**Background**

Restaurants and hotels lose serving staff to walking between kitchen and tables. They need a self-driving food delivery robot: staff load it, choose a table on its touch screen, and it carries the dishes there and returns to charge. It also shows advertising as it goes. We expect to build 300 a year.

**Goals**

- Carry 40 kg in all, up to 10 kg on a level, on at least four separate levels.
- Take two 260 mm plates side by side on each level, under 150 mm of clear height.
- Drive at 1 m/s, and stop within 0.5 m when the emergency stop is pressed.
- Run for 4.3 hours, loaded and with both screens lit. Charge at a dock or from a plug lead.
- Let staff push it away by hand when it is switched off.

**Constraints**

- It must pass along an 800 mm aisle and turn round in it.
- Overall height at most 1,650 mm, with the whole touch screen between 1,150 and 1,550 mm.
- Mass 50 kg without load.
- Indoor hard floors, with 5 degree ramps, 10 mm steps and uneven tiles, all crossed with the full load.
- It must stay upright in its own driving, turning and emergency stops.
- The structure must bear a 200 N push at the head, and a 100 N hand on the edge of any level.
- The content is made for a 21.5 inch upright advertising screen and a 10.1 inch touch screen.
- The emergency stop follows IEC 60947-5-1 and fits a 22 mm hole.
- Spills must not reach the electrics, and surfaces that face food must have no open holes.
- We assemble and test in our own workshop. Suppliers nearby do machining, castings, sheet metal, welding, extrusions, plastics moulding and forming, printing, painting, circuit boards and cable sets.

## Design

**What the aisle and the load ask**

The robot must turn round in 800 mm. A square base 610 mm wide would sweep 863 mm over its corners, so the base is round: 610 mm, or 616 mm over its safety edge. The drive axle lies 30 mm ahead of the middle, so the edge's rear sweeps a 338 mm radius. Turning takes 676 mm.

I expect about 55 kg empty, so I size for 95 kg. A 5 degree ramp, 0.02 rolling resistance and 0.5 m/s² of acceleration need 95 × (0.86 + 0.20 + 0.50) = 148 N. On 165 mm wheels that is 6.1 N m each. Steady climbing takes 4.1 N m.

A 6.5 inch hub motor gives 6 N m rated and 15 N m peak, and turns at 116 rpm for 1 m/s. It needs no reducer and brings its own sealed bearings. A geared motor would add a gearbox and a wheel bearing to each side, and more drag when staff push the robot.

**Keeping both drive wheels on a bad floor**

Two drive wheels and four casters on a rigid frame make six contacts, and a wheel over a dip simply hangs. Springing only the drive wheels cures that, but their load then ignores the payload. Set for the loaded robot at 172 N each, they would leave 196 N for all four casters of the empty one, which weighs about 540 N.

So each side gets its own rocker, with the drive wheel 100 mm behind the pivot and a front caster ahead. The trailing caster touches the floor 74 mm ahead of the pivot, so the wheel takes 74/174 of the pivot's load. A soft spring on the tail adds to that: 1.07 N/mm × (80 − 55.75) mm = 26 N, at a 160 mm arm. I estimate 129 N on each wheel empty and 172 N loaded, still to be measured. Four degrees of swing moves the wheel 7 mm each way. Rubber rings end the travel and a damper calms it. The rear casters hang from fixed steel bridges.

The rockers are milled from 30 mm 6061-T6 and turn on 12 mm stainless pins in bronze bushes. Each front caster stands 101 mm inside its rocker on a 9.5 mm aluminium beam. I estimate a 500 N blow at a square sill taken at 0.2 m/s: 500 × 93 / 639 = 73 MPa at the beam's inner screws, against about 240 MPa. The 51 N m of roll from that blow must not go into the 3.4 mm bottom plate alone. Each pivot bracket is therefore screwed to a square post that reaches both chassis plates.

**Plates between a column and a post**

A front column alone would hold each tray as a cantilever about 450 mm deep, and a hand on the rear edge would pry at its screws. A slim rear post turns each tray support into a beam held at both ends. It also leaves both sides open for loading.

The levels lie at 315, 548, 738, 928 and 1,118 mm. The 190 mm pitch, less 18 mm of rib and the tray's floor, leaves 169 mm clear.

One 40 × 20 mm aluminium extrusion makes the two uprights and the rear bar. The supports are folded from 1.9 mm S355 with two ribs welded across each. A 100 N hand on the tray's outer edge acts 202 mm from the support's flange at the rear rib: 20,200 / 115 = 176 MPa, against 355.

The 200 N push bends the neck's bracket most where its cable slot begins: 200 × 244 / 378 = 129 MPa in S355. The uprights see 46 MPa at the foot bracket's upper screws, against about 170 for 6063-T6, even if the rear post gives no help.

**Covers for 300 a year**

Injection moulds as large as the column make little sense at this volume. Column, front panel, deck ring, head shell and trays are vacuum formed in ABS, with draft, rounded edges and about 2.6 mm of wall. The skirt and its rear door are routed flat and rolled hot. Small shapes with pockets, such as the switch well and the camera's bezel, are printed in nylon powder. Sheet brackets are laser-cut and bent, so their holes come with the blank.

The deck is closed over the electrics, with seals at the rear bar and the screws. The trays have no holes. The back cover and the head's back face the food, so their screwdriver holes are plugged. The head has no vents either, as they would lie open above the top tray.

**Power, sight and stopping**

Screens and computers take 49 W, relays and driver 6 W, and rolling about 25 W. At 80 W, 4.3 hours use 344 Wh of a 25.9 V, 15 Ah pack's 388 Wh. The pack lies low and slides out through the rear door.

A lidar looks out through an infrared-clear band between skirt and deck. A depth camera and seven sonar pairs cover the heights that it misses ahead. Three cliff sensors and the safety edge guard the strip nearest the base, which the camera cannot see. The edge runs right round, because one that ended at the door would leave the rear third bare. It stands 7 mm further out than the charging strips, so the dock's sprung contacts stand 15 mm out of its face and meet the strips 8 mm before the edge can touch. Over floor it hasn't seen, the robot keeps to 0.2 m/s.

The stop button sits on the back of the head. One contact starts a 1.2 m/s² stop in the servo driver without a computer between: 1² / (2 × 1.2) = 0.42 m. A stop at 1.5 m/s² would take only 0.33 m, but could lift the rear casters when the load lies well forward. The other contact cuts the drive relays after 0.9 s, once the 1 / 1.2 = 0.83 s of braking are over. A release switch opens the motors' braking path, so staff push against little more than rolling resistance: 55 × 9.81 × 0.02 = 11 N.

Two trunks of leads rise through grommets in the top plate and behind the display, and the head's leads go on through the hollow neck. Motor leads have slack at the rockers, and the touch screen's three leads have a loop behind the face.

**Building and opening it**

The running gear goes on the bottom plate first, then the electrics and the posts. The pivot posts' foot screws are tightened only after their ties. The battery and skirt follow, then the top plate with column frame and lidar, the deck, the neck with its leads, and the covers. Display, trays, head and door come last.

In service the battery comes out at the rear, once the door, the charging bracket and the rear stop are off. With the door and five screws off, the skirt springs open and comes away forward. Four screws free the display. A pivot pin is awkward: its bracket must come off the plate, because the post stands behind the pin's head.

**Check against the brief**

- Payload and levels: five levels, 10 kg on each raised one and 40 kg in all; to be tested.
- Plates and clear height: met. The floor is about 578 mm wide and 425 mm deep, with 169 mm above it, and 153 mm under the support's front flange. On the top level the column's shoulder leans over the front 140 mm, so plates must stand nearer the post, where about 300 mm of depth still takes both.
- Speed: met. 1 m/s takes 116 rpm, and the motors' 150 W at 6 N m mean 239. Stopping distance: 0.42 m calculated, which leaves 0.08 s for the driver to respond; to be tested.
- Running time: 4.3 hours calculated at 80 W, to be tested. The pack has only 10 W to spare for holding the brakes asked for below open and for moving the added mass; if they need more, it must grow. Aged below 344 / 388 = 89% of its capacity it falls short too, so its size has to be worked out for an old pack. Dock and plug charging: the robot's contacts and socket are drawn; the dock and the chargers are still to be designed or chosen.
- Hand pushing: 11 N calculated empty and 19 N with 40 kg, with the new brakes released by hand; to be tested.
- Aisle: met as drawn, 616 mm wide and 676 mm turning. Whether the larger base still turns in 800 mm is to be checked.
- Height: met, about 1,500 mm. The touch screen's picture spans 1,273 to 1,409 mm.
- Mass: missed, about 55 kg against 50. The changes below add to that: can you accept a heavier robot?
- Ramp: the torque suffices. It needs a tyre friction of up to 0.48 if the wheels fall to 155 N each at its foot; to be tested.
- 10 mm step: the safety edge clears the floor by 17 mm. I estimate a friction of 0.55 for a square step with full load. Wet floors need a bevelled step: can you fit one there? If not, the drive wheels must carry more load. Square steps are taken at 0.2 m/s. To be tested.
- Uneven tiles: each drive wheel follows 7 mm up or down; to be tested.
- Staying upright: missed by estimate, and to be tested. With the load well forward, I estimate that the rear casters lift at about 1.5 m/s². On the level all braking stays below that, at 1.2 m/s², but down a 5 degree ramp the slope adds 0.86. The base must therefore grow, with casters and pivots further out and the drive wheels loaded as before, until the rear casters stay down in that stop on a ramp; how far, within the aisle, has to be worked out. So does tipping in bends with the load at one side, from which the servo driver must get a speed limit.
- 200 N at the head: bracket and uprights hold by calculation; the joints at the deck are to be tested. The free-standing empty robot tips well before that, at roughly 70 to 90 N. It could fall on someone: the wider base must raise that force, and a 10 degree tilt in any direction, as IEC 60335-1 asks of appliances, must not topple it, empty or loaded.
- 100 N on a level's edge: the ribs hold by calculation; the folded support and the tray's plastic rear corner are to be tested.
- Screens and stop button: met in size, by bought units. The switch's maker must certify it to IEC 60947-5-1.
- Spills: the deck is closed over the electrics; its seals are to be tested. A spill that runs down the outside can enter the door's 16 open vents and the 0.2 mm gap between band and skirt: they need hoods and a seal, which aren't in the model yet.
- No open holes towards food: met. The trays have none and close the openings of the supports under them, and plugs close the screwdriver holes in the back cover and the head. Whether the head stays cool without vents is to be tested.

One more weakness must go. Without power nothing holds the robot on a ramp, so each drive wheel needs a spring-applied brake with a hand release, strong enough for the full load there but too weak to tip the empty robot if power fails at speed.
The larger base, these brakes, the vents' hoods and the band's seal aren't in the model that follows, and all of them hold up its release. The mass waits for your answer.

design.py (build123d, millimetres) builds the pieces and their assembly, and ends with product, the parts list, where each made piece names the folder of its shop programs. Its other words: bodies: what moves as one, the first standing still; joins: how the copies of a body hold; joints: a tree, each at 0 in the pose drawn; stops: copies that meet at the end of a range; loops: pins that close a linkage; rolls: how it runs on the floor; springs: their two ends; cables: drawn only; order: each copy with the way it comes from, and how far; show: about six seconds of the product at work; along: threaded on before the wire is fixed; carries: the load of its use; yearly: how many are made in a year; spec: the ratings, loads, sizes and flows of such a product; drives: what moves each axis; tools: tool points with their payload. Part 1 of 4:

FILE: design.py
"""Restaurant delivery robot: a round two-wheel base, five trays, a chest screen and a cat-ear head. It drives toward -y."""
import functools
import math

from build123d import *


# ---------------------------------------------------------------- Stock
WALL = 2.6  # vacuum-formed ABS after thinning
SHEET = 3  # ABS and acrylic sheet
THIN, MEDIUM, THICK, PLATE = 1.52, 1.9, 3.42, 6.35  # 16, 14 and 10 gauge, and 1/4 inch
GLUE = 0.2  # bond lines and gaps between covers
CEMENT = 0.1  # the bond line of a solvent weld
COAT = 0.05  # room for the paint under a tray
EDGE_BREAK = 0.3  # chamfer on the cut steel edges that a hand meets
STRETCH, SQUEEZE = 0.97, 0.4  # a rubber bore against what it grips; a grommet's wall in its hole
FOAM, FOAM_SET = 3, 2  # a foam seal, free and squeezed
LIMITER_D, LIMITER_BORE, LIMITER_PRESS = 10, 5.3, 0.04  # steel sleeves carry the M5 joints' preload through the ABS covers
CLEAR = {3: 3.4, 4: 4.5, 5: 5.5, 6: 6.6, 8: 9}  # clearance holes by screw
PITCH = {3: 0.5, 4: 0.7, 5: 0.8, 6: 1, 8: 1.25, 22: 1}
CLINCH = {3: (4.2, 6.3, 1.5), 5: (6.4, 8.7, 2)}  # clinch nuts by screw: hole, body, height
PILOT, PILOT_DEPTH = 3.3, 18  # for 4.2 tapping screws in ABS
CORE = {3: 2.5, 4: 3.3, 5: 4.2, 6: 5, 8: 6.8}  # tap drills

# ---------------------------------------------------------------- Base covers
BASE_R = 305
SKIRT_Z, BAND_LOW, BAND_HIGH, DECK_Z = 25, 207, 243, 315
BAND_R, BAND_LAPS, SEAM = BASE_R - SHEET - GLUE, (12, 26), 0.1  # the band laps inside the skirt and the ring; a seam's play in degrees
RING_EDGE = 6
RING_DRAFT = 1  # for the forming tool; the ring also meets the column in two short seams
DOOR_ANGLE = 120  # the skirt's rear third is a service door
TAB_Z, TAB_SCREW = (60, 170), 2.5  # joining tabs; their screws stand so many degrees inside the door
TAB_R, TAB_T, TAB_H, TAB_ARC, TAB_PILOT = BASE_R - SHEET - 0.05, 10, 20, (-7, 9), 2.8
LUG, LUG_ANGLES = (16, 16, 20), (0, 65, -65, 112, -112)
CHARGE_Z, CHARGE_FACE, STRIP, STRIP_PITCH, STRIP_SCREW = 70, (96, 58), (76, 14, THICK), 28, 28
CHARGE_Y, CHARGE_T, CHARGE_SCREWS = 297.5, 5, [(28, 270)]
TERMINAL_WINDOW, BARREL_AT, BARREL_L = (24, 11), 7.5, 10  # each lead's lug is screwed straight to its strip, through this window
BEACON, BEACON_HOLE = (30, 10, 3), 6  # the receiver that finds the dock
SWITCH_Z, SWITCH_X, SWITCH_HOLE, SWITCH_TAGS, SOCKET_HOLE = 160, 40, (22, 30), (11, 14), 8.2  # main switch, brake release and charging socket
WELL, WELL_FLANGE = (120, 46, 17), 8  # they lie in a well, out of reach of walls and the dock
VENT_ANGLES, VENT_Z, VENT = range(22, 46, 3), 150, (5, 50)
BAND_GRADE = "infrared-transmitting black, 85 percent or more at 905 nm"  # not the opaque black of the face
SONAR_D, SONAR_HOLE, SONAR_RIM = 16, 20, 25
SONAR_BEAD, SONAR_LIP, SONAR_BOARD = 17.2, 22.4, 10  # a bead holds it in its grommet, and a lip that in the cover
SKIRT_SONAR_Z, SKIRT_SONAR_PITCH, SKIRT_SONAR_ANGLES = 118, 27, [27 * k for k in range(-2, 3)]
BUMPER, BUMPER_PROUD = (9, 8), 3  # width and height of the black safety edge under the skirt and its door, and how far it stands out
BUMPER_LEAD, BUMPER_HOLE = (-100, 299.8), 4  # angle and radius of its lead

# ---------------------------------------------------------------- Column covers
# The flanks are half ellipses (z, half width, half depth), cut flat in front and open behind
COLUMN_ROWS = [(225, 305.3, 305.3), (315, 303.8, 303.8), (400, 304, 304), (480, 302, 305), (560, 292, 309), (650, 275, 319), (750, 255, 338),
               (850, 236, 362), (950, 220, 392), (1050, 203, 450), (1120, 191, 530), (1160, 183, 560), (1190, 172, 560), (1212, 156, 560),
               (1228, 135, 560), (1240, 98, 560), (1246, 40, 560)]
COLUMN_EDGE = 6
FRONT_Y, BACK_Y = -251, -197
BELLY_Z, BELLY_SLOPE, BELLY_R = 465, 21, 210  # below this the front runs out into the base
CREASE_Z, HOOD_SLOPE, CREASE_R = 1129, 34, 45  # above this it leans back into the shoulder
KNEE_Z, NAPE_SLOPE, KNEE_R = 1140, 37, 20  # and so does the back
PANEL_Y = FRONT_Y - GLUE - WALL
PANEL_EDGE = [(0, 334), (46, 344), (90, 376), (128, 425), (154, 482), (165, 560), (166, 650), (166, 800), (165, 950), (164, 1050), (165, 1110), (166, 1150),
              (163, 1178), (155, 1199), (141, 1218), (119, 1233), (78, 1243), (0, 1246)]  # right half (x, z)
OPENING_EDGE = [(0, 354), (40, 363), (78, 391), (113, 436), (138, 490), (148, 560), (149, 650), (149, 800), (149, 950), (149, 1050), (150, 1110), (152, 1150),
                (149, 1175), (141, 1194), (127, 1210), (108, 1224), (70, 1236), (0, 1240)]  # in the shell, under the panel
OPENING_ENDS, OPENING_R = (537, 1076), 8  # it is closed between these heights, but for the display's hole
SHELL_HOLES, PANEL_HOLES = [(160, 600), (160, 940)], [(30, 1164)]  # hold them while they are trimmed; panel and collar cover them
SCOOP_RIM, SCOOP_FLOOR = [(160, 25), (60, 196)], [(104, 45), (56, 188)]  # right corners (x, distance up the shoulder)
SCOOP_DEPTH, SCOOP_TILT = 11, 3  # depth at its foot; its floor is that much steeper than the shoulder
COLLAR_D, COLLAR_AT, COLLAR_TILT, COLLAR_LID = 138, 117, 8, 55
NECK_HOLE, NECK_HOLE_Z = (84, 32, 4), 1204
BOSS_D, BOSS_X, FLANK_BOSS = 16, 84, (165, 360)  # bonded behind the panel and in the shell's flanks
KEY_HOLE, PLUG_HEAD, PLUG_NOTCH = 9, (12, 1.2), 14  # plugged holes in the back cover reach the screws of the front cover and the display
NAPE_PORT, NAPE_PORT_AT = (30, 76, 4), 58  # under the neck: the head's leads are drawn through it with their plugs on
NAPE_CAP, NAPE_CAP_WALL, NAPE_CAP_DRAFT, NAPE_CAP_SCREWS = (66, 92, 12), 2.5, 15, [(26, 50)]  # it closes that port
NECK_TRIM = (28, 4, 6, 1.2)  # length, width, height and back of the rubber trim on the neck's foot
CHEST_Z, CHEST_PICTURE, CHEST_GLASS, GLASS_T = 810, (268, 476), (310, 516), 2
CHEST_CASE, CHEST_HUMP, VESA, PICTURE_DEPTH = (292, 496, 14), (170, 200), 100, 1.5  # VESA 100 with M4
CHEST_WINDOW = (CHEST_GLASS[0] + 2, CHEST_GLASS[1] + 2, 5)
DISPLAY_HOLE, GLASS_FOAM = (CHEST_CASE[0] + 6, CHEST_CASE[1] + 6, 7), 1.2  # the shell round this hole is the ledge for the glass's seal
DEPTH_Z, DEPTH_WINDOW, DEPTH_BEZEL, DEPTH_OPENING = 408, (94, 32, 4), (100, 40, 1.5), (91, 27, 3)
BEZEL_LAP, BEZEL_BARB = 2, (0.4, 4, 6)  # the bezel's pocket laps the camera's face; a barb's catch, ramp and width
DEPTH_CASE, DEPTH_SCREW = (90, 25, 25), 22.5  # two M3 at 45
DEPTH_TILT, DEPTH_REACH = 15, 49  # it looks down, and sees the floor from 390 before the skirt; its lens before the foot bracket
DEPTH_BRACKET, DEPTH_BRACKET_SCREW = (64, 14, 42), 32  # width; its step, its foot and its screws below the lens
FRONT_SONAR_Z, FRONT_SONAR_PITCH = (522, 1091), 23

# ---------------------------------------------------------------- Trays and rear post
TRAY_Z = [548 + 190 * k for k in range(4)]  # undersides
TRAY_R, TRAY_FRONT, TRAY_REAR = 303, -192, 261
TRAY_H, TRAY_RIM, TRAY_CORNER, TRAY_EDGE, TRAY_DRAFT = 20, 14, 18, 5, 3
TRAY_NOTCH, NOTCH_SILL, NOTCH_SLOPE = 112, 10, 15  # the top tray's rim dips at the post
DECK_SCREWS = [(200, TRAY_FRONT + TRAY_RIM / 2), (110, TRAY_REAR - TRAY_RIM / 2)]  # under the lowest tray's hollow rim
DECK_WASHER, STUD, STUD_R, STUD_ANGLES = (7, 3.2, 0.5), (6, 6), 294.8, (65, 130)  # rubber studs locate that tray by its rim
SUPPORT_FRONT, SUPPORT_REAR, SUPPORT_FLANGES = 130, 44, (18, 22, 18, 34)  # half widths; depths of side, rear, side and front
SUPPORT_SIDE, SUPPORT_DROP, STAY_DROP = SUPPORT_FLANGES[0], 26, 13  # a driver reaches the front screws under the ribs
SUPPORT_WINDOW, SUPPORT_BEND = [(98, -160), (25, 215)], 3  # right corners; inside radius
SUPPORT_HOLDS = [(70, -175), (20, 236)]  # holes that hold it while its edges are broken; the tray covers them
RIB_Y, RIB_T, RIB_ROOT, RIB_END, RIB_TIP, RIB_SLOT = (-100, 100), 2.66, 126, 281.5, 6, 3.8  # they carry 100 N at the tray's rim
RIB_LUG = (5.5, 6)  # their ends stand up into the hollow rim
TRAY_BLOCK, TRAY_BLOCK_X = (25, 12.7, 12.7), 190  # four are bonded under each raised tray and screwed to its ribs
POST_W, POST_Y, POST_TOP, POST_EDGE, POST_DRAFT = 120, 262, 1205, 6, 2
POST_BACK_SCREWS, STAY_HOLE = (380, 780, 1150), 10.5  # the stay screws' heads lie in holes of the back

# ---------------------------------------------------------------- Head: its sizes count from the middle of the face's back
HEAD_Y, HEAD_Z = -208, 1350
FACE_BROW = [(0, 116), (62, 117), (104, 121), (127, 133), (150, 150)]
FACE_EAR = [(150, 150), (157, 128), (157.5, 95), (153.5, 62)]
FACE_CHIN = [(153.5, 62), (154, 0), (153, -45), (148, -78), (135, -98.5), (113, -107), (70, -110.7), (0, -112)]
FACE_SEAL = (0.4, 5)  # the face lies on the shell's rim with a foam seal: its edges, from the face's
LENS_AT, LENS = (131, 104), [(8, 24), (13, 4), (9, -17), (-17, -7), (-7, 12)]  # tip, outer side, heel, toe, inner side
FACE_PICTURE, FACE_PICTURE_Z = (217, 136), -9
CAMERA_Z, MIC_Z, MIC_PITCH = 88, -100, 35
NECK_W, NECK_D, NECK_WALL, NECK_R, NECK_Y, NECK_TOP = 76.2, 25.4, 1.5, 3, -147, 1369
HEAD_DEPTH = NECK_Y - HEAD_Y
# The right half of the shell's outline (x, z) at each depth, from the crown round to the chin
HEAD_ROWS = {
    -8: [(0, 116), (60, 117), (102, 122), (127, 134), (144, 148), (153, 151), (159, 143), (161, 120), (159, 90), (155, 62), (155.5, 10), (154.5, -45), (149.5, -79), (136.5, -99.5), (113, -108.5), (65, -112.5), (0, -113.5)],
    0: [(0, 115.5), (60, 116.5), (101, 121), (124, 132), (140, 145), (149, 149), (155, 141), (158, 119), (157, 90), (154, 62), (155, 10), (154, -45), (149, -79), (136, -99), (113, -108), (65, -112), (0, -113)],
    16: [(0, 114.5), (58, 115.2), (97, 118.5), (119, 128), (134, 139), (143, 143), (149, 135), (151.5, 115), (152, 88), (152, 60), (153, 10), (152, -45), (147, -78), (134, -98), (112, -107), (65, -111), (0, -112)],
    32: [(0, 112.5), (53, 112.8), (89, 115), (109, 122), (123, 130), (132, 132), (139, 124), (142, 106), (144, 83), (146, 57), (148, 10), (147, -44), (142, -75), (130, -95), (108, -104), (64, -108), (0, -109)],
    48: [(0, 106), (47, 106), (77, 107), (94, 110), (106, 113), (115, 113), (123, 106), (128, 92), (132, 73), (136, 51), (138, 9), (137, -41), (132, -70), (121, -88), (101, -97), (60, -101), (0, -102)],
    HEAD_DEPTH: [(0, 94), (42, 94), (66, 94), (78, 93), (87, 92), (94, 90), (101, 86), (109, 78), (116, 64), (121, 44), (123, 8), (122, -36), (118, -62), (108, -77), (90, -85), (54, -88), (0, -89)],
}
SCREEN_CASE, SCREEN_BOSS = (235, 155, 6), 3
FRAME_SCREWS, TABLET_SCREWS = (140, 70), (76, 52)  # patterns on the screen's back
NECK_BOLTS, NECK_PORT_Z, NECK_PORT = [(26, -52), (26, 4)], -24, 32  # the port passes an HDMI plug beside the other leads
NECK_SLEEVE, SLEEVE_HOLE = (8, 5.3, 24), 8.2  # the bolts press through these on the neck's front wall
HEAD_KEY_HOLE = 8  # plugged holes reach the screen's screws
STOP_Z, STOP_HOLE, STOP_STROKE = 66, 22.5, 4  # IEC 60947-5-1, 22 mm
STOP_COLLAR, STOP_KNOB = (30, 16), (40, 14)  # the knob stands out past the neck even when it is pressed
EAR_BOARD, EAR_PLUG, EAR_LAMPS, LAMP_HOLE = (20, 26, 1.6), -8, [(0, 7), (0, 0)], 2.1

# ---------------------------------------------------------------- Running gear
# The frame stands on the rear castors and on two independent bogies: each is a rocker with a drive wheel behind its pivot and a front castor on a short beam at its nose.
# A wheel follows a dip or a bump by itself. Its grip comes from the lever and from a spring on the rocker's tail, and grows with the payload.
WHEEL_D, WHEEL_W, HUB_D, TRACK = 165, 45, 128, 460
AXLE_Y, AXLE_Z, AXLE_D, AXLE_SEAT, AXLE_FLATS = -30, WHEEL_D / 2, 16, 16.1, 14  # under the centre of mass
ROCKER_X, ROCKER_W, ROCKER_R, PIVOT_Z = 173, 30, 17, 115
ARM, SPRING_ARM, DAMPER_ARM, TAIL, SWING = 100, 160, 194, 205, 4  # from the pivot back to the axle, the springs, the damper and the end; degrees each way
NOSE, NOSE_SEAT, NOSE_SCREW_AT, NOSE_SCREWS = 66, 29, 47, (16, 18)  # from the pivot forward to the end, and to the beam's edge and screws
NOSE_DOWEL, NOSE_DOWEL_DEPTH, CLOCK_HOLE = 12, 7, 6.2  # before and behind those screws' middle: the rear dowel places the beam in a reamed hole, and the front one clocks it in this one
BEAM_T, BEAM_LAP = 9.53, 3  # each beam laps past its castor's plate and its rocker
SPLIT, SEAT_DEPTH, SEAT_D, ROD_SLOT = 0.25, 2, 27, (11, 16)
CAP, CAP_SCREWS, CAP_THREAD = (31.75, 44, 22.225), (16, 30), 18  # its screws are tightened to 10 N m
SADDLE, SADDLE_RAMP = 6, 14  # the rocker's back stands that much higher over the axle, and runs down behind the cap
PIN_D, BUSH_D, BUSH_L, BUSH_FLANGE, BUSH_PRESS, LEAD_IN = 12, 16, 12, 1.5, 0.04, 0.5  # ISO 2795 bushes in an H7 seat; once pressed in, their bores are sized last, in line, to 12 H7
CLEVIS, CLEVIS_SCREW, CLEVIS_THREAD, CLEVIS_DOWEL, DOWEL_DEPTH = (53.975, 34.925, 107), 18, 16, 10, 11
DOWEL_SLOT = (8, 6.04)  # for ISO 2338, 6 m6: a clevis's front dowel places it in a reamed hole, and its rear one only clocks it, in this slot
CLEVIS_GAP, CLEVIS_FLOOR = ROCKER_W + 2 * BUSH_FLANGE + 0.4, AXLE_Z - SKIRT_Z - 4.5
SET_SCREW_X = (CLEVIS[0] + CLEVIS_GAP) / 4
PIN_HEAD, PIN_PLAY, PIN_L, PIN_CHAMFER = (15.5, 3), 0.04, 58, 0.6
GROOVE_AT, GROOVE_D, GROOVE_W = CLEVIS[0] + 0.2, 10, 1.25  # DIN 6799, size 10
ROD_D, ROD_L, ROD_THREAD, ROD_TAP, ROD_CHAMFER = 9.525, 150, 30, 11, 0.8
SPRING_D, SPRING_WIRE, SPRING_COILS, SPRING_FREE = 26, 2, 11, 80  # one over each rocker's tail presses its wheel on the floor
STOP_D, BUMP_H = 17, 10
CUP_D, CUP_FLANGE, CUP_SPIGOT, CUP_BORE, CUP_CHAMFER = 30, 4, 21, 9.8, 0.8
DAMPER_D, DAMPER_L, DAMPER_ROD, DAMPER_TOP = 15, 98, (6, 105), 240  # the body hangs from a pillar at that height, and the rod stands on the tail
EYE, EYE_PLAY, EYE_COLLAR = (14, 10.06, 8), 0.4, (12, 1.5)  # each eye turns between two collars on a steel sleeve
EYE_SLEEVE, DAMPER_TAP = (10, 6.2, 20), 12  # an M6 screw, tightened to 10 N m, clamps that sleeve on its end
CASTER_AT, CASTER_D, CASTER_W, CASTER_H, TRAIL = [(72, -224), (146, 185)], 75, 25, 100, 20
CASTER_PLATE, CASTER_SCREWS = (60, 60, 3), 44
FRONT_CASTER_HOLE, FRONT_HOLE_SHIFT, REAR_CASTER_HOLE = 128, 3, 122  # a castor comes out through its hole; the front ones swing back with the bogie
BRIDGE_SPAN, BRIDGE_L, BRIDGE_SCREWS, BRIDGE_TURN = 124, 172, (158, 36), 50  # turned clear of the battery's way out
WHEEL_HOLE, CAP_HOLE = (WHEEL_W + 9, WHEEL_D + 5, 8), (70, 50, 8)  # cap and motor come out downward

# ---------------------------------------------------------------- Frame and electrics
TOP_R, TOP_T = 297.5, PLATE  # its edge backs the deck ring and the column's apron
TOP_Z = DECK_Z - WALL  # upper face of the top plate
PILLAR_D, PILLAR_THREAD, PILLAR_SINK, PILLARS = 22.225, 18, 13.5, [(76, 258)]
PILLAR_L = TOP_Z - TOP_T - SKIRT_Z
DAMPER_PILLAR = 19.05  # the middle pair is square, and carries the dampers
DAMPER_PILLARS = [(ROCKER_X + ROCKER_W / 2 + EYE_SLEEVE[2] + DAMPER_PILLAR / 2, 82)]
PIVOT_PILLAR = DAMPER_PILLAR  # the front pair is square too: each is tied to a clevis, and takes that bogie's moments off the bottom plate
TIE_SPACER, TIE_SHIFT, TIE_Z, TIE_THREAD = (14, 6.4, 6), 10, (65, 100), 12  # two M6 at 10 N m, that far before the pivot; their spacers leave room for the pin's head
TOP_WINDOW, TOP_WINDOW_Y, SIDE_WINDOW_Y = (150, 330, 20), 30, (-110, 60)  # they lighten the top plate; the deck over them is closed
BAR_W, BAR_D, BAR_CELL, BAR_CHAMFER, BAR_THREAD = 40, 20, (9, 14), 2, 22  # one extrusion for the uprights and the rear bar
BAR_HOLE, CELL_X = (BAR_W + 1, BAR_D + 1, 3.2), (BAR_W - BAR_CELL[0]) / 2 - 3
UPRIGHT_X, UPRIGHT_TOP, REAR_BAR_TOP = 110, 1117, 1170
UPRIGHT_Y, REAR_BAR_Y = BACK_Y - BAR_D / 2, POST_Y + WALL + BAR_D / 2
FRAME_Y = BACK_Y - BAR_D  # the uprights' front faces
CROSS_W = 2 * UPRIGHT_X + BAR_W
FOOT_WING = 30  # two wings reach out to the shell's flanks
FOOT_TOP, FOOT_TOE, FOOT_BEND, FOOT_SCREWS = 540, 38, 13, [(110, -244), (30, -244)]  # a wide bend, for the hard temper
FOOT_Z, DISPLAY_Z, CROSSBAR_Z, COVER_SCREW_Z = (345, 505), (CHEST_Z - 50, CHEST_Z + 50), (1064, 1106), 380  # screws in the uprights
CROSSBAR_LOW, CROSSBAR_H = 1054, 62
BRACKET_W, BRACKET_T, BRACKET_SLOT, BRACKET_SCREWS, NAPE_SCREWS = 130, 4.76, 30, [(41, 1068), (41, 1094)], [(41, 28)]
TRUNK_X, TRUNK_SLOT, CLIP_X = 66, (44, 15), (67.5, -73.5)
LIDAR_Y, LIDAR_TOP, LIDAR_SCREWS, LIDAR_FEET = -245, 262, (52, 32), (116, 30)
BATTERY, BATTERY_Y, BOX_SCREWS, BOX_CORNER, BATTERY_STOP_SCREW = (117, 206, 68), 115, (146, 150), 10, (26, 15)
PAD = (60, 30, FOAM)  # sponge on the two stops grips the battery's ends
RUNNER, RUNNER_X, PACK_PLAY = (20, 200, 1.5), 46, 0.5  # it slides between six nylon strips, with that much play at each side and on top
BAY = (BATTERY[0] + 2 * (RUNNER[2] + PACK_PLAY), BATTERY[1] + 2 * FOAM_SET, BATTERY[2] + 2 * RUNNER[2] + PACK_PLAY)
PAD_Z, PACK_PLUG_X = 24, 46  # the pads and the pack's two sockets lie below its strap
STRAP, STRAP_Z, STRAP_LOOP = (16, 1), 47, (28, 30)  # a band round the pack, with a loop for three fingers at the rear
EARTH_SCREW, LUG_T = (0, -22), 0.8
FUSE_HOLDER, FUSE_Y = (40, 14, 16), 203
DRIVER, DRIVER_Y, DRIVER_SCREWS = (150, 97, 31), -105, (140, 60)
RESISTOR, RESISTOR_AT, RESISTOR_SCREWS, RESISTOR_TAG = (47, 66, 26), (110, -92), (37, 35), 11  # the bottom plate is its heat sink
SPEAKER, SPEAKER_AT, SPEAKER_SCREW, SPEAKER_SLOT = (40, 70, 17), (122, 55), 41, (50, 3.5, 7.5)  # they sound down through four slots each: length, width, pitch
CLIFF, CLIFF_R, CLIFF_SCREW, CLIFF_HOLE = (20, 14, 10), 276, 14, 10  # they look down through the bottom plate, under every other sonar
LUG_FOOT = 2  # the mounting lugs of these units
SHELF, SHELF_LIP, SHELF_Y, SHELF_SPACERS, SPACER_L = (270, 190), 9, 67, (176, 150), 90
COMPUTER, COMPUTER_X, COMPUTER_FLANGE, COMPUTER_SCREWS = (110, 120, 38), -68, (130, 100, 2), (120, 80)
BOARD, BOARD_X, BOARD_SCREWS, STANDOFF_L = (120, 170, 1.6), 66, (110, 160), 10
BOARD_PLUGS = {"battery": (38, 75), "drives": (40, -6), "dock": (2, 77), "socket": (-14, 77), "computer": (-41, 77), "chest": (-40, -27), "head": (-29, 77),
               "stop": (6, -78), "control": (-38, -78), "chassis": (-51, 50), "pack": (19, 77), "halt": (20, -78), "monitor": (-24, -78), "beacon": (-10, -78),
               "resistor": (54, -60), "release": (43.5, -60)}
FUSE_PEG, FUSE_PEG_D = (46, 55), 2.4
XT60, XT30, MC_PITCH, TERMINAL_PITCH, PORT_PITCH, PORT_Z, RISER_Y = 7.2, 5, 3.81, 30, 19, 15, -150

FOOT = (Align.CENTER, Align.CENTER, Align.MIN)
HANG = (Align.CENTER, Align.CENTER, Align.MAX)
ALONG_X = (0, 90, 0)


# ---------------------------------------------------------------- Helpers
def tan(degrees):
    return math.tan(math.radians(degrees))


def sin(degrees):
    return math.sin(math.radians(degrees))


def cos(degrees):
    return math.cos(math.radians(degrees))


def both(points):
    """Each point and its mirror image across the middle."""
    return [(side * x, *rest) for x, *rest in points for side in (1, -1)]


def closed(half):
    """A whole outline from its right half, whose ends lie on the middle."""
    return half + [(-x, z) for x, z in half[-2:0:-1]]


def front(y):
    """Sketch plane seen from the front: its x and y are x and z, and it faces -y."""
    return Plane.XZ.offset(-y)


def smooth_outline(half):
    with BuildSketch() as sketch:
        with BuildLine():
            Spline(*closed(half), periodic=True)
        make_face()
    return sketch.sketch


def rounded_polygon(corners, radii):
    with BuildSketch() as sketch:
        with BuildLine():
            Polyline(*corners, close=True)
        make_face()
        for corner, radius in zip(corners, radii):
            if radius:
                fillet(sketch.vertices().sort_by_distance((*corner, 0))[0], radius)
    face = sketch.face()
    return face if face.normal_at().Z > 0 else -face


def bent(path, t, r):
    """Section of a sheet t thick that lies left of the path, with inside radius r."""
    points = [Vector(p) for p in path]
    lefts = [Vector(0, 0, 1).cross(b - a).normalized() for a, b in zip(points, points[1:])]
    pairs = list(zip([lefts[0], *lefts], [*lefts, lefts[-1]]))
    other = [p + (a + b) * (t / (1 + a.dot(b))) for p, (a, b) in zip(points, pairs)]
    turns = [a.cross(b).Z for a, b in pairs[1:-1]]
    near, far = [r + t * (turn > 0) for turn in turns], [r + t * (turn < 0) for turn in turns]
    return rounded_polygon([(p.X, p.Y) for p in points + other[::-1]], [0, *near, 0, 0, *far[::-1], 0])


def hat(span, height, overall, t, r):
    """Hat section: inside span and height, width over its feet."""
    return bent([(-overall / 2, 0), (-span / 2, 0), (-span / 2, height), (span / 2, height), (span / 2, 0), (overall / 2, 0)], t, r)


def even(rows, count):
    """Rows at even steps, on curves that pass through the given ones and never overshoot them."""
    steps = [math.dist(a[:2], b[:2]) for a, b in zip(rows, rows[1:])]
    rates = [[(v - u) / h for u, v in zip(a, b)] for a, b, h in zip(rows, rows[1:], steps)]
    slopes = [rates[0], *([2 * p * q / (p + q) if p * q > 0 else 0 for p, q in zip(a, b)] for a, b in zip(rates, rates[1:])), rates[-1]]
    out = []
    for i in range(count):
        s, k = i * sum(steps) / (count - 1), 0
        while k < len(steps) - 1 and s > steps[k]:
            s, k = s - steps[k], k + 1
        t, h = s / steps[k], steps[k]
        out.append([(1 + 2 * t) * (1 - t) ** 2 * a + t * (1 - t) ** 2 * h * p + t * t * (3 - 2 * t) * b + t * t * (t - 1) * h * q
                    for a, b, p, q in zip(rows[k], rows[k + 1], slopes[k], slopes[k + 1])])
    return out


def grid(pattern, x=0, y=0):
    """The four corners of a screw pattern about a middle."""
    return [(x + i * pattern[0] / 2, y + j * pattern[1] / 2) for i in (1, -1) for j in (1, -1)]


def trapezium(right, radii):
    """A symmetric four-sided outline from its two right corners."""
    (a, low), (b, high) = right
    return rounded_polygon([(a, low), (b, high), (-b, high), (-a, low)], [*radii, *radii[::-1]])


def round_base(angle, z, r=BASE_R):
    """A place on the base, so many degrees from the front toward +x; its z points outward."""
    return Rot(0, 0, angle) * front(-r).location * Pos(0, z)


def ring_sector(r, t, z, height, start, span):
    """Part of an upright ring of outer radius r; angles count from the front."""
    with BuildPart() as sector:
        with BuildSketch(Plane.YZ.rotated((0, 0, start))):
            with Locations((t / 2 - r, z + height / 2)):
                Rectangle(t, height)
        revolve(axis=Axis.Z, revolution_arc=span)
    return sector.part


# ---------------------------------------------------------------- Planes and places that several pieces share
HOOD = Plane((0, FRONT_Y, CREASE_Z), x_dir=(1, 0, 0), z_dir=(0, -sin(HOOD_SLOPE), cos(HOOD_SLOPE)))
NAPE = Plane((0, BACK_Y, KNEE_Z), x_dir=(1, 0, 0), z_dir=(0, -sin(NAPE_SLOPE), cos(NAPE_SLOPE)))
SCOOP = Plane(HOOD.location * Pos(0, SCOOP_FLOOR[0][1], GLUE + WALL - SCOOP_DEPTH) * Rot(SCOOP_TILT, 0, 0) * Pos(0, -SCOOP_FLOOR[0][1], 0))
FACE = front(HEAD_Y).location * Pos(0, HEAD_Z)
FLIP = Rot(180, 0, 0)
SIDES = (1, -1)  # the robot's left, then its right
PIVOT_Y = AXLE_Y - ARM
ROCKER_SOLE, ROCKER_BACK = AXLE_Z + SPLIT - PIVOT_Z, CASTER_H - PIVOT_Z  # its flat underside and top, from the pivot
PIVOTS = [Pos(side * ROCKER_X, PIVOT_Y, PIVOT_Z) for side in SIDES]
OUTWARD = [Rot(0, 0, 90 - 90 * side) for side in SIDES]
HUBS = [Pos(side * TRACK / 2, AXLE_Y, AXLE_Z) * turn for side, turn in zip(SIDES, OUTWARD)]
RODS = both([(ROCKER_X, PIVOT_Y + SPRING_ARM)])
DAMPER_EYE = (DAMPER_ARM, (ROCKER_SOLE + ROCKER_BACK) / 2)  # from the pivot
CASTERS = both(CASTER_AT)
BRIDGES = [Pos(x, y) * Rot(0, 0, -side * BRIDGE_TURN) for side, (x, y) in zip(SIDES, CASTERS[2:])]
CASTER_SEATS = [Pos(x, y) for x, y in CASTERS[:2]] + BRIDGES
BRIDGE_HOLES = [(place * Pos(*p)).position for place in BRIDGES for p in grid(BRIDGE_SCREWS)]
NOSE_HOLES = [p for side in SIDES for p in grid(NOSE_SCREWS, side * ROCKER_X, PIVOT_Y - NOSE_SCREW_AT)]
NOSE_DOWELS = [(side * ROCKER_X, PIVOT_Y - NOSE_SCREW_AT + way * NOSE_DOWEL) for side in SIDES for way in SIDES]
BEAMS = [Pos(0, 0, CASTER_H), Pos(0, 0, CASTER_H + BEAM_T) * Rot(0, 180, 0)]
BEAM_HOLES, BEAM_TAPS, (BEAM_PILOT, BEAM_CLOCK) = NOSE_HOLES[:4], grid((CASTER_SCREWS, CASTER_SCREWS), *CASTER_AT[0]), NOSE_DOWELS[:2]
CLEVIS_HOLES = [(side * ROCKER_X + way * CLEVIS_SCREW, PIVOT_Y) for side in SIDES for way in SIDES]
DOWELS = [(side * ROCKER_X, PIVOT_Y + way * CLEVIS_DOWEL) for side in SIDES for way in SIDES]
DOWEL_SLOTS, DOWEL_HOLES = DOWELS[::2], DOWELS[1::2]
PIVOT_PILLARS = [(ROCKER_X - (CLEVIS[0] + PIVOT_PILLAR) / 2 - TIE_SPACER[2], PIVOT_Y - TIE_SHIFT)]
PILLAR_HOLES = both(PIVOT_PILLARS + PILLARS + DAMPER_PILLARS)
LUG_R = math.sqrt((BASE_R - SHEET - 0.05) ** 2 - (LUG[0] / 2) ** 2) - LUG[1] / 2
LUG_HOLES = [(LUG_R * sin(a), -LUG_R * cos(a)) for a in LUG_ANGLES]
BATTERY_STOPS = [Pos(0, BATTERY_Y) * turn * Pos(0, BAY[1] / 2) for turn in OUTWARD]
BATTERY_STOP_HOLES = [(place * Pos(*p)).position for place in BATTERY_STOPS for p in both([BATTERY_STOP_SCREW])]
TAB_PLACES = [(side, z) for side in SIDES for z in TAB_Z]
TRAY_HOLE_Z, STAY_Z = ([z - drop for z in TRAY_Z] for drop in (SUPPORT_DROP, STAY_DROP))
STAYS = both([(CELL_X, z) for z in STAY_Z])  # the rear bolts pass through the bar's two cells
UPRIGHT_HOLES = (*FOOT_Z, *DISPLAY_Z, *CROSSBAR_Z, COVER_SCREW_Z, *TRAY_HOLE_Z)
BOSS_PLACES = [(BOSS_X, TRAY_HOLE_Z[0]), (BOSS_X, TRAY_HOLE_Z[-1])]
BOSS_L, SHORT_BOSS_L = (FRAME_Y - t - FRONT_Y for t in (THICK, PLATE))
FLANK_R = COLUMN_ROWS[1][1] - WALL - GLUE  # inside the shell, where it is still round
FLANK_MITRE = round(math.degrees(math.asin(FLANK_BOSS[0] / FLANK_R)))
FLANK_BOSS_L = round(math.sqrt(FLANK_R ** 2 - FLANK_BOSS[0] ** 2) + FRAME_Y - THICK, 1)
SPEAKER_HOLES = both([(SPEAKER_AT[0], SPEAKER_AT[1] + way * SPEAKER_SCREW) for way in SIDES])
CLIFFS = [Rot(0, 0, angle) * Pos(0, -CLIFF_R) for angle in SKIRT_SONAR_ANGLES[::2]]
CLIFF_HOLES = [(place * Pos(*p)).position for place in CLIFFS for p in both([(CLIFF_SCREW, 0)])]
BUMPER_AT = (BUMPER_LEAD[1] * sin(BUMPER_LEAD[0]), -BUMPER_LEAD[1] * cos(BUMPER_LEAD[0]))
DEPTH_BRACKET_HOLES = both([(DEPTH_SCREW, DEPTH_Z - DEPTH_BRACKET_SCREW)])
LENS_PLACE = Pos(0, -DEPTH_REACH) * Rot(DEPTH_TILT, 0, 0) * front(0).location  # from the foot bracket's face
BELLY_Y = FRONT_Y - (BELLY_Z - DEPTH_Z) * tan(BELLY_SLOPE) - (GLUE + WALL) / cos(BELLY_SLOPE)  # the panel's face, level with the lens
BELLY = Plane(Pos(0, BELLY_Y, DEPTH_Z) * Rot(-BELLY_SLOPE, 0, 0) * front(0).location)
KEY_HOLES = grid((VESA, VESA), 0, CHEST_Z) + both([FLANK_BOSS, *BOSS_PLACES])
RIB_TAPS = both([(TRAY_BLOCK_X, COAT - CEMENT - TRAY_BLOCK[2] / 2)])
WELL_Y, WELL_R = BASE_R - WELL[2], BASE_R - SHEET - 0.05
GLASS_BACK = GLUE + WALL  # from the panel's face to the shell's, and to the display's rim
BOTTOM_TAPS = (grid(DRIVER_SCREWS, 0, DRIVER_Y) + grid(BOX_SCREWS, 0, BATTERY_Y) + BATTERY_STOP_HOLES + both(CHARGE_SCREWS) + [EARTH_SCREW]
               + grid(RESISTOR_SCREWS, *RESISTOR_AT) + SPEAKER_HOLES + CLIFF_HOLES)
SHELF_Z = SKIRT_Z + SPACER_L
LEAD_Z, FUSE_Z = SKIRT_Z + RUNNER[2] + PAD_Z, SKIRT_Z + BAY[2] + THIN
SEAT_Z, LOW_SEAT_Z = PIVOT_Z + ROCKER_BACK - SEAT_DEPTH, PIVOT_Z + ROCKER_SOLE + SEAT_DEPTH
SPRING_FITTED = LOW_SEAT_Z - SKIRT_Z - CUP_FLANGE
STOP_GAP = round((SPRING_ARM + STOP_D / 2) * tan(SWING), 1)  # from each seat to its rubber stop
CUP_L = round(SPRING_FITTED - STOP_GAP - BUMP_H, 2)
SCREEN_BACK = SCREEN_CASE[2] + SCREEN_BOSS


# ---------------------------------------------------------------- Column covers
@functools.cache
def barrel(inset):
    """The column's flanks: a loft that is the base's circle at the foot and closes in an arch."""
    rows, sections, n = even(COLUMN_ROWS, 48), [], 16
    for k, (z, a, b) in enumerate(rows):
        low, high = rows[max(k - 1, 0)], rows[min(k + 1, len(rows) - 1)]
        lean = math.atan2(low[1] - high[1], high[0] - low[0])
        z, a, b = z - inset * math.sin(lean), a - inset * math.cos(lean), b - inset * math.cos(lean)
        points = [Vector(-a * cos(180 * i / n), -b * sin(180 * i / n), z) for i in range(n + 1)]
        arc = Edge.make_spline(points, [Vector(0, way * b * math.pi / n, 0) for way in (-1, 1)], parameters=list(range(n + 1)), scale=False)
        sections.append(Wire([arc, Edge.make_line(points[-1], points[0])]))
    return Solid.make_loft(sections)


def flank_x(y, z):
    """Half the column's width at that depth and height."""
    rows = even(COLUMN_ROWS, 400)
    low, high = next(pair for pair in zip(rows, rows[1:]) if pair[1][0] >= z - 1e-6)
    a, b = (u + (v - u) * (z - low[0]) / (high[0] - low[0]) for u, v in zip(low[1:], high[1:]))
    return a * math.sqrt(1 - (y / b) ** 2)


@functools.cache
def behind_front(inset):
    """All that lies behind the column's front: belly, flat chest and sloping shoulder."""
    y, low, rear = FRONT_Y + inset, 150, -10
    belly, crease = BELLY_Z - inset * tan(BELLY_SLOPE / 2), CREASE_Z - inset * tan(45 - HOOD_SLOPE / 2)
    corners = [(y - (belly - low) * tan(BELLY_SLOPE), low), (y, belly), (y, crease), (rear, crease + (rear - y) * tan(HOOD_SLOPE)), (rear, low)]
    with BuildPart() as block:
        extrude(Plane.YZ * rounded_polygon(corners, [0, BELLY_R + inset, CREASE_R - inset, 0, 0]), BASE_R + 50, both=True)
    return block.part


def behind_back(shift):
    """All that lies more than shift behind the column's back."""
    y, knee, rear = BACK_Y + shift, KNEE_Z - shift * tan(45 - NAPE_SLOPE / 2), 50
    corners = [(y, 100), (y, knee), (rear, knee + (rear - y) * tan(NAPE_SLOPE)), (rear, 100)]
    with BuildPart() as block:
        extrude(Plane.YZ * rounded_polygon(corners, [0, KNEE_R - shift, 0, 0]), BASE_R + 50, both=True)
    return block.part


@functools.cache
def column_body(inset):
    with BuildPart() as body:
        add(barrel(inset))
        add(behind_front(inset), mode=Mode.INTERSECT)
        chest = body.faces().filter_by(Plane.XZ).sort_by(Axis.Y)[0]
        fillet(chest.edges().sort_by(SortBy.LENGTH)[-2:], COLUMN_EDGE - 0.6 * inset)
    return body.part


def shell_openings():
    """Under the panel: one for the depth camera and the lower sonar, one for the display, and one for the upper sonar and the scoop"""
    with BuildSketch() as openings:
        add(smooth_outline(OPENING_EDGE))
        with Locations((0, sum(OPENING_ENDS) / 2)):
            Rectangle(2 * BASE_R, OPENING_ENDS[1] - OPENING_ENDS[0], mode=Mode.SUBTRACT)
        fillet(openings.vertices().filter_by(lambda corner: abs(corner.X) > 1), OPENING_R)
        with Locations((0, CHEST_Z)):
            RectangleRounded(*DISPLAY_HOLE)
    return openings.sketch


def make_column_shell():
    """The white flanks, running down into the ring. Like the panel and the back cover, it is drawn about the base's centre."""
    with BuildPart() as shell:
        add(column_body(0))
        add(column_body(WALL), mode=Mode.SUBTRACT)
        add(behind_back(-GLUE), mode=Mode.SUBTRACT)
        split(bisect_by=Plane.XY.offset(BAND_HIGH))
        extrude(front(0) * shell_openings(), 2 * BASE_R, both=True, mode=Mode.SUBTRACT)
        with Locations(*[front(FRONT_Y).location * Pos(*p) for p in both(SHELL_HOLES)]):
            Hole(CLEAR[4] / 2, 2 * WALL)
    return shell.part


@functools.cache
def panel_body(inset):
    """All that lies behind the black panel's face, which is scooped round the neck."""
    floor, rim = ([(a + inset / 3, low - inset / 3), (b + inset / 4, high + inset / 5)] for (a, low), (b, high) in (SCOOP_FLOOR, SCOOP_RIM))
    with BuildPart() as body:
        add(behind_front(inset - GLUE - WALL))
        loft([SCOOP.offset(-inset) * trapezium(floor, (18, 50)), HOOD.offset(GLUE + WALL + 1 - inset) * trapezium(rim, (8, 55))], ruled=True, mode=Mode.SUBTRACT)
    return body.part


def make_front_panel():
    with BuildPart() as panel:
        add(panel_body(0))
        add(panel_body(WALL), mode=Mode.SUBTRACT)
        extrude(front(0) * smooth_outline(PANEL_EDGE), 2 * BASE_R, both=True, mode=Mode.INTERSECT)
        with BuildSketch(front(0)):
            for z, window in ((CHEST_Z, CHEST_WINDOW), (DEPTH_Z, DEPTH_WINDOW), (NECK_HOLE_Z, NECK_HOLE)):
                with Locations((0, z)):
                    RectangleRounded(*window)
            with Locations(*both([(FRONT_SONAR_PITCH / 2, z) for z in FRONT_SONAR_Z])):
                Circle(SONAR_HOLE / 2)
            with Locations(*both(PANEL_HOLES)):
                Circle(CLEAR[4] / 2)
        extrude(amount=2 * BASE_R, mode=Mode.SUBTRACT)
    return panel.part


def make_panel_boss(length=BOSS_L):
    with BuildPart() as boss:
        Cylinder(BOSS_D / 2, length, align=FOOT)
        Cylinder(PILOT / 2, PILOT_DEPTH, align=FOOT, mode=Mode.SUBTRACT)
    return boss.part


def make_short_boss():
    return make_panel_boss(SHORT_BOSS_L)


def make_flank_boss():
    """Its end is mitred to the shell's inside"""
    with BuildPart() as boss:
        add(make_panel_boss(FLANK_BOSS_L + BOSS_D))
        split(bisect_by=Plane.XY.offset(FLANK_BOSS_L).rotated((0, FLANK_MITRE, 0)), keep=Keep.BOTTOM)
    return boss.part


def make_neck_collar():
    """A tilted ring round the neck, whose front half is closed by a lid."""
    top = Plane(Pos(0, -COLLAR_D / 2, 4) * Rot(COLLAR_TILT, 0, 0) * Pos(0, COLLAR_D / 2, 0))
    with BuildPart() as collar:
        with BuildSketch(top):
            Circle(COLLAR_D / 2)
            Circle(COLLAR_D / 2 - 4, mode=Mode.SUBTRACT)
        extrude(amount=-30)
        fillet(collar.edges().filter_by(GeomType.CIRCLE).group_by(Axis(top.origin, top.z_dir))[-1], 1.5)
        with BuildSketch(top.offset(-2)):
            Circle(COLLAR_D / 2 - 3)
            with Locations((0, COLLAR_LID - COLLAR_D / 2)):
                Rectangle(COLLAR_D, COLLAR_D, align=(Align.CENTER, Align.MIN), mode=Mode.SUBTRACT)
        extrude(amount=-2)
        with BuildSketch(top):  # the bead along the lid's edge
            Circle(COLLAR_D / 2 - 3)
            with Locations((0, COLLAR_LID - COLLAR_D / 2)):
                Rectangle(COLLAR_D, 3, align=(Align.CENTER, Align.MAX), mode=Mode.INTERSECT)
        extrude(amount=-3)
        split(bisect_by=Plane.XY)
    return collar.part

def make_back_cover():
    """A flat sheet, bent once at the knee to lie under the shoulder. It faces the food, so every hole in it is closed"""
    reach = KNEE_R * tan(45 - NAPE_SLOPE / 2)
    knee_x, top = flank_x(BACK_Y, KNEE_Z), (COLUMN_ROWS[-1][0] - KNEE_Z) / sin(NAPE_SLOPE)
    upright = [(flank_x(BACK_Y, z), z) for z in range(DECK_Z + FOAM_SET, KNEE_Z - 60, 65)] + [(knee_x, KNEE_Z - reach)]
    sloping = [(knee_x, reach)] + [(flank_x(*tuple(NAPE.from_local_coords((0, f * top)))[1:]), f * top) for f in (0.3, 0.5, 0.65, 0.78, 0.88, 0.95, 0.985, 1)]
    with BuildPart() as cover:
        for plane, edge in ((front(BACK_Y), upright), (NAPE, sloping)):
            with BuildSketch(plane):
                with BuildLine():
                    Spline(*edge)
                    mirror(about=Plane.YZ)
                    Line(*both(edge[:1]))
                    Line(*both(edge[-1:]))
                make_face()
            extrude(amount=SHEET, dir=-plane.z_dir)
        with BuildSketch(Plane.YZ):
            with Locations((BACK_Y + KNEE_R, KNEE_Z - reach)):
                Circle(KNEE_R)
                Circle(KNEE_R - SHEET, mode=Mode.SUBTRACT)
                Polygon((0, 0), (-50 * sin(NAPE_SLOPE), 50 * cos(NAPE_SLOPE)), (-50, 0), align=None, mode=Mode.INTERSECT)
        extrude(amount=knee_x, both=True)
        with BuildSketch(front(BACK_Y)):
            with Locations(*both([(UPRIGHT_X, COVER_SCREW_Z)])):
                Circle(CLEAR[5] / 2)
            with Locations(*both([(UPRIGHT_X, z) for z in TRAY_HOLE_Z])):
                Circle(LIMITER_D / 2)
            with Locations(*KEY_HOLES):
                Circle(KEY_HOLE / 2)
        extrude(amount=-SHEET, mode=Mode.SUBTRACT)
        with BuildSketch(NAPE):
            with Locations(*both(NAPE_SCREWS + NAPE_CAP_SCREWS)):
                Circle(CLEAR[4] / 2)
            with Locations((0, NAPE_PORT_AT)):
                RectangleRounded(*NAPE_PORT)
        extrude(amount=-SHEET, mode=Mode.SUBTRACT)
    return cover.part


def make_nape_cap():
    """A blister under the back cover's port, which gives the head's leads 14 of room under the neck's foot"""
    (width, length, depth), wall = NAPE_CAP, NAPE_CAP_WALL
    with BuildPart() as cap:
        with BuildSketch():
            RectangleRounded(width, length, 8)
        extrude(amount=-wall)
        for grow, amount, mode in ((wall, depth, Mode.ADD), (0, depth - wall, Mode.SUBTRACT)):
            with BuildSketch():
                RectangleRounded(NAPE_PORT[0] + 2 * grow, NAPE_PORT[1] + 2 * grow, NAPE_PORT[2] + grow)
            extrude(amount=-amount, taper=NAPE_CAP_DRAFT, mode=mode)
        with Locations(*[(x, s - NAPE_PORT_AT) for x, s in both(NAPE_CAP_SCREWS)]):
            Hole(CLEAR[4] / 2, wall)
    return cap.part


def make_camera_bezel():
    """The slim frame round the depth camera's window, and the pocket that closes it up to the camera. It snaps in, and is drawn about the base's centre."""
    (width, height, radius), (catch, ramp, barb) = DEPTH_WINDOW, BEZEL_BARB
    mouth = front(FRONT_Y).location * Pos(0, DEPTH_Z)
    with BuildPart() as bezel:
        with BuildSketch(Plane(mouth)):
            RectangleRounded(width - 2 * GLUE, height - 2 * GLUE, radius)
        extrude(amount=DEPTH_REACH)
        split(bisect_by=BELLY, keep=Keep.BOTTOM)
        split(bisect_by=Plane(Pos(0, FRAME_Y - THICK, DEPTH_Z) * LENS_PLACE).offset(-BEZEL_LAP))
        with BuildSketch(BELLY):
            RectangleRounded(*DEPTH_BEZEL[:2], 5)
        extrude(amount=DEPTH_BEZEL[2])
        with BuildSketch(Plane(BELLY.location * Pos(0, 0, -WALL - GLUE) * Rot(90, 0, 0))):
            Polygon(*both([(width / 2 + catch, 0)]), *both([(width / 2 - 2 * GLUE, -ramp)])[::-1], align=None)
        extrude(amount=barb)
        with BuildSketch(Plane(mouth)):
            RectangleRounded(*DEPTH_OPENING)
        extrude(amount=DEPTH_REACH, mode=Mode.SUBTRACT)
    return bezel.part


def make_chest_glass():
    """One pane over picture and border, flush with the panel."""
    with BuildPart() as glass:
        with BuildSketch():
            RectangleRounded(*CHEST_GLASS, 4)
        extrude(amount=-GLASS_T)
        chamfer(glass.edges().group_by(Axis.Z)[-1], 0.3)
    return glass.part


def make_chest_bezel():
    """The black border under the glass: foam that bonds the glass to the display's rim, and seals it on the shell's ledge."""
    with BuildPart() as bezel:
        with BuildSketch():
            RectangleRounded(*CHEST_GLASS, 4)
            Rectangle(CHEST_PICTURE[0] + 1, CHEST_PICTURE[1] + 1, mode=Mode.SUBTRACT)
        extrude(amount=-GLASS_FOAM)
    return bezel.part


# ---------------------------------------------------------------- Base covers
@functools.cache
def ring_body(inset, below=0):
    with BuildPart() as body:
        with BuildSketch(Plane.XY.offset(-below)):
            Circle(BASE_R - inset + below * tan(RING_DRAFT))
        extrude(amount=DECK_Z - BAND_HIGH - inset + below, taper=RING_DRAFT)
        fillet(body.edges().group_by(Axis.Z)[-1], RING_EDGE - inset)
    return body.part


def make_deck_ring():
    """It is the roof of the electrics: the rear bar and four screws pass it, each with a seal."""
    with BuildPart() as ring:
        add(ring_body(0))
        add(ring_body(WALL, 1), mode=Mode.SUBTRACT)
        split(bisect_by=front(BACK_Y + GLUE), keep=Keep.BOTTOM)
        with BuildSketch(Plane.XY.offset(DECK_Z - BAND_HIGH)):
            with Locations((0, REAR_BAR_Y)):
                RectangleRounded(*BAR_HOLE)
            with Locations(*both(DECK_SCREWS)):
                Circle(CLEAR[3] / 2)
        extrude(amount=-WALL, mode=Mode.SUBTRACT)
    return ring.part


def make_skirt():
    """With the door and its own five screws off, it springs open by 80 and comes off forward, which lays the driver and the lidar bare."""
    half = math.degrees(SKIRT_SONAR_PITCH / 2 / BASE_R)
    with BuildPart() as skirt:
        add(ring_sector(BASE_R, SHEET, 0, BAND_LOW - SKIRT_Z, -DOOR_ANGLE, 2 * DOOR_ANGLE))
        with Locations(*[round_base(a + way * half, SKIRT_SONAR_Z - SKIRT_Z) for a in SKIRT_SONAR_ANGLES for way in SIDES]):
            Cylinder(SONAR_HOLE / 2, 4 * SHEET, mode=Mode.SUBTRACT)
    return skirt.part


def make_door():
    """The skirt's rear third, with vents and the windows for the charging strips and the switch's well"""
    with BuildPart() as door:
        add(ring_sector(BASE_R, SHEET, 0, BAND_LOW - SKIRT_Z, DOOR_ANGLE + SEAM, 360 - 2 * (DOOR_ANGLE + SEAM)))
        for z, width, height in ((CHARGE_Z, CHARGE_FACE[0] + 3, CHARGE_FACE[1] + 2), (SWITCH_Z, *WELL[:2])):
            half = math.degrees(width / 2 / BASE_R)
            add(ring_sector(BASE_R + 1, 2 * SHEET, z - SKIRT_Z - height / 2, height, 180 - half, 2 * half), mode=Mode.SUBTRACT)
        with Locations(*[round_base(side * (DOOR_ANGLE + TAB_SCREW), z - SKIRT_Z) for side, z in TAB_PLACES]):
            Cylinder(2, 4 * SHEET, mode=Mode.SUBTRACT)
        with BuildSketch(*[Plane(round_base(180 + side * a, VENT_Z - SKIRT_Z)) for a in VENT_ANGLES for side in SIDES]):
            SlotOverall(VENT[1], VENT[0], rotation=90)
        extrude(amount=2 * SHEET, both=True, mode=Mode.SUBTRACT)
    return door.part


def make_switch_well():
    """Bonded behind the door by its flange; it is drawn about the base's axis"""
    width, height, depth = WELL
    half = math.degrees((width / 2 + WELL_FLANGE) / WELL_R)
    with BuildPart() as well:
        with BuildSketch(front(WELL_Y - SHEET)):
            RectangleRounded(width + 4, height + 4, 4)
        extrude(amount=-depth - SHEET)
        Cylinder(WELL_R, 2 * height, mode=Mode.INTERSECT)
        add(ring_sector(WELL_R, 2, -height / 2 - WELL_FLANGE, height + 2 * WELL_FLANGE, 180 - half, 2 * half))
        with BuildSketch(front(WELL_Y)):
            RectangleRounded(width, height, 2)
        extrude(amount=-depth, mode=Mode.SUBTRACT)
        with BuildSketch(front(WELL_Y)):
            with Locations((SWITCH_X, 0), (0, 0)):
                Rectangle(*SWITCH_HOLE)
            with Locations((-SWITCH_X, 0)):
                Circle(SOCKET_HOLE / 2)
        extrude(amount=SHEET, mode=Mode.SUBTRACT)
    return well.part


def make_lidar_band():
    """Black acrylic of an infrared grade, which passes the lidar's 905 nm. It is bonded up into the deck ring, and its ends meet there at the rear."""
    with BuildPart() as band:
        add(ring_sector(BAND_R, SHEET, 0, BAND_HIGH - BAND_LOW + sum(BAND_LAPS), SEAM - 180, 360 - 2 * SEAM))
    return band.part


def make_skirt_lug():
    with BuildPart() as lug:
        Box(*LUG, align=FOOT)
        Cylinder(PILOT / 2, LUG[2], align=FOOT, mode=Mode.SUBTRACT)
    return lug.part


def make_door_tab():
    """Bonded inside the skirt's end, and screwed to the door; it is drawn about the base's axis, with its screw at the front"""
    with BuildPart() as tab:
        add(ring_sector(TAB_R, TAB_T, -TAB_H / 2, TAB_H, *TAB_ARC))
        with Locations(round_base(0, 0, TAB_R)):
            Cylinder(TAB_PILOT / 2, 4 * TAB_T, mode=Mode.SUBTRACT)
    return tab.part


def make_charging_bracket():
    """An insulating angle that stands on the bottom plate, behind the door's window; its origin is its heel"""
    middle = CHARGE_Z - SKIRT_Z
    with BuildPart() as bracket:
        extrude(Plane.YZ * bent([(-42, 0), (0, 0), (0, middle + CHARGE_FACE[1] / 2 + 4)], CHARGE_T, CHARGE_T + 1), CHARGE_FACE[0] / 2, both=True)
        with Locations(*[front(-CHARGE_T).location * Pos(*p) for p in grid((2 * STRIP_SCREW, STRIP_PITCH), 0, middle)]):
            Hole(CLEAR[3] / 2, CHARGE_T)
        with BuildSketch(front(0)):
            with Locations((0, middle)):
                Circle(BEACON_HOLE / 2)
                with GridLocations(0, STRIP_PITCH, 1, 2):
                    SlotOverall(*TERMINAL_WINDOW)
        extrude(amount=CHARGE_T, mode=Mode.SUBTRACT)
        with Locations(*[(x, y - CHARGE_Y, CHARGE_T) for x, y in both(CHARGE_SCREWS)]):
            Hole(CLEAR[3] / 2, CHARGE_T)
    return bracket.part


def make_charging_strip():
    with BuildPart() as strip:
        with BuildSketch():
            SlotOverall(*STRIP[:2])
            with GridLocations(STRIP_SCREW, 0, 3, 1):
                Circle(3 / 2, mode=Mode.SUBTRACT)
        extrude(amount=STRIP[2])
    return strip.part


# ---------------------------------------------------------------- Trays and rear post
def tray_plan(inset):
    with BuildSketch() as plan:
        Circle(TRAY_R - inset)
        with Locations((0, (TRAY_FRONT + TRAY_REAR) / 2)):
            Rectangle(2 * TRAY_R + 10, TRAY_REAR - TRAY_FRONT - 2 * inset, mode=Mode.INTERSECT)
        fillet(plan.vertices(), TRAY_CORNER - inset)
    return plan.sketch


@functools.cache
def tray_body(inset, below=0):
    """All that lies under the tray's top face."""
    lean, top, floor = tan(TRAY_DRAFT), TRAY_H - inset, WALL - inset
    with BuildPart() as body:
        extrude(Plane.XY.offset(-below) * tray_plan(inset - below * lean), top + below, taper=TRAY_DRAFT)
        extrude(Plane.XY.offset(floor) * tray_plan(TRAY_RIM - inset - floor * lean), TRAY_H, taper=-TRAY_DRAFT, mode=Mode.SUBTRACT)
        fillet(body.edges().group_by(Axis.Z)[-1], TRAY_EDGE - 0.6 * inset)
        fillet(body.edges().filter_by_position(Axis.Z, floor - 0.01, floor + 0.01), 2 + inset)
    return body.part


def make_tray():
    """It has no holes. The raised ones are held down by the blocks bonded under them."""
    with BuildPart() as tray:
        add(tray_body(0))
        add(tray_body(WALL, 1), mode=Mode.SUBTRACT)
    return tray.part


def top_tray_body(inset, below=0):
    low, high = NOTCH_SILL - inset, TRAY_H + 1
    half = TRAY_NOTCH / 2 + inset * tan(45 - NOTCH_SLOPE / 2) - (TRAY_H - NOTCH_SILL) * tan(NOTCH_SLOPE)
    with BuildPart() as body:
        add(tray_body(inset, below))
        extrude(front(TRAY_REAR) * trapezium([(half, low), (half + (high - low) * tan(NOTCH_SLOPE), high)], (3 + inset, 0)), TRAY_RIM + 6, both=True, mode=Mode.SUBTRACT)
    return body.part


def make_top_tray():
    """A tray whose rim dips at the post, to a sill that still holds a spill."""
    with BuildPart() as tray:
        add(top_tray_body(0))
        add(top_tray_body(WALL, 1), mode=Mode.SUBTRACT)
    return tray.part


def make_tray_support():
    """A pan with its four flanges turned down; the tray lies on z = 0"""
    t, r = MEDIUM, SUPPORT_BEND
    near, far = BACK_Y + SHEET + t + r, POST_Y - t - r
    right = [(SUPPORT_FRONT, near), (SUPPORT_FRONT + 3, near + 12), (SUPPORT_REAR + 7, far - 12), (SUPPORT_REAR, far)]
    corners = right + [(-x, y) for x, y in right[::-1]]
    with BuildPart() as support:
        with BuildSketch():
            Polygon(*corners, align=None)
            add(trapezium(SUPPORT_WINDOW, (20, 20)), mode=Mode.SUBTRACT)
            with Locations(*both(SUPPORT_HOLDS)):
                Circle(CLEAR[5] / 2, mode=Mode.SUBTRACT)
        extrude(amount=-t)
        for k, depth in zip((1, 3, 5, 7), SUPPORT_FLANGES):
            a, b = Vector(corners[k]), Vector(corners[(k + 1) % 8])
            across = Plane(b, x_dir=(b - a).cross(Vector(0, 0, 1)), z_dir=a - b)
            extrude(across * bent([(-1, -t), (r, -t), (r, -depth)], t, r), (b - a).length)
        for d, x, drop, y in ((CLEAR[5], UPRIGHT_X, SUPPORT_DROP, near - r - t), (CLINCH[5][0], CELL_X, STAY_DROP, far + r)):
            with Locations(*from_front(both([(x, -drop)]), y)):
                Hole(d / 2, t)
        with BuildSketch(front(near - r - t)):  # notches round the back cover's plugs
            with Locations(*both([(BOSS_X, -SUPPORT_DROP - PLUG_NOTCH)])):
                SlotOverall(3 * PLUG_NOTCH, PLUG_NOTCH, rotation=90)
        extrude(amount=-t, mode=Mode.SUBTRACT)
        for a, b in (map(Vector, corners[1:3]), map(Vector, corners[5:7])):  # slots for the ribs, square to the side flanges
            run = (b - a).normalized()
            out = run.cross(Vector(0, 0, 1))
            for y in RIB_Y:
                middle = a + out * (r + t) / 2
                with Locations(Plane(middle + run * (y - middle.Y) / run.Y, x_dir=run, z_dir=(0, 0, 1))):
                    Box(RIB_SLOT, r + 2 * t, SUPPORT_SIDE, align=HANG, mode=Mode.SUBTRACT)
    return support.part


def make_tray_rib():
    """Stands on edge across the support, and is welded in its slots"""
    lug = [(RIB_END - RIB_LUG[0], 0), (RIB_END - RIB_LUG[0], RIB_LUG[1]), (RIB_END, RIB_LUG[1]), (RIB_END, -RIB_TIP)]
    half = [(0, -MEDIUM), (RIB_ROOT, -MEDIUM), (RIB_ROOT + MEDIUM, 0), *lug, (RIB_ROOT, -SUPPORT_SIDE), (0, -SUPPORT_SIDE)]
    with BuildPart() as rib:
        with BuildSketch() as plan:
            Polygon(*closed(half)[::-1], align=None)
            fillet(plan.vertices().filter_by(lambda corner: corner.Y > 1 or abs(corner.X) > RIB_END - 1), 2)
            with Locations(*RIB_TAPS):
                Circle(4 / 2, mode=Mode.SUBTRACT)
        extrude(amount=RIB_T / 2, both=True)
    return rib.part
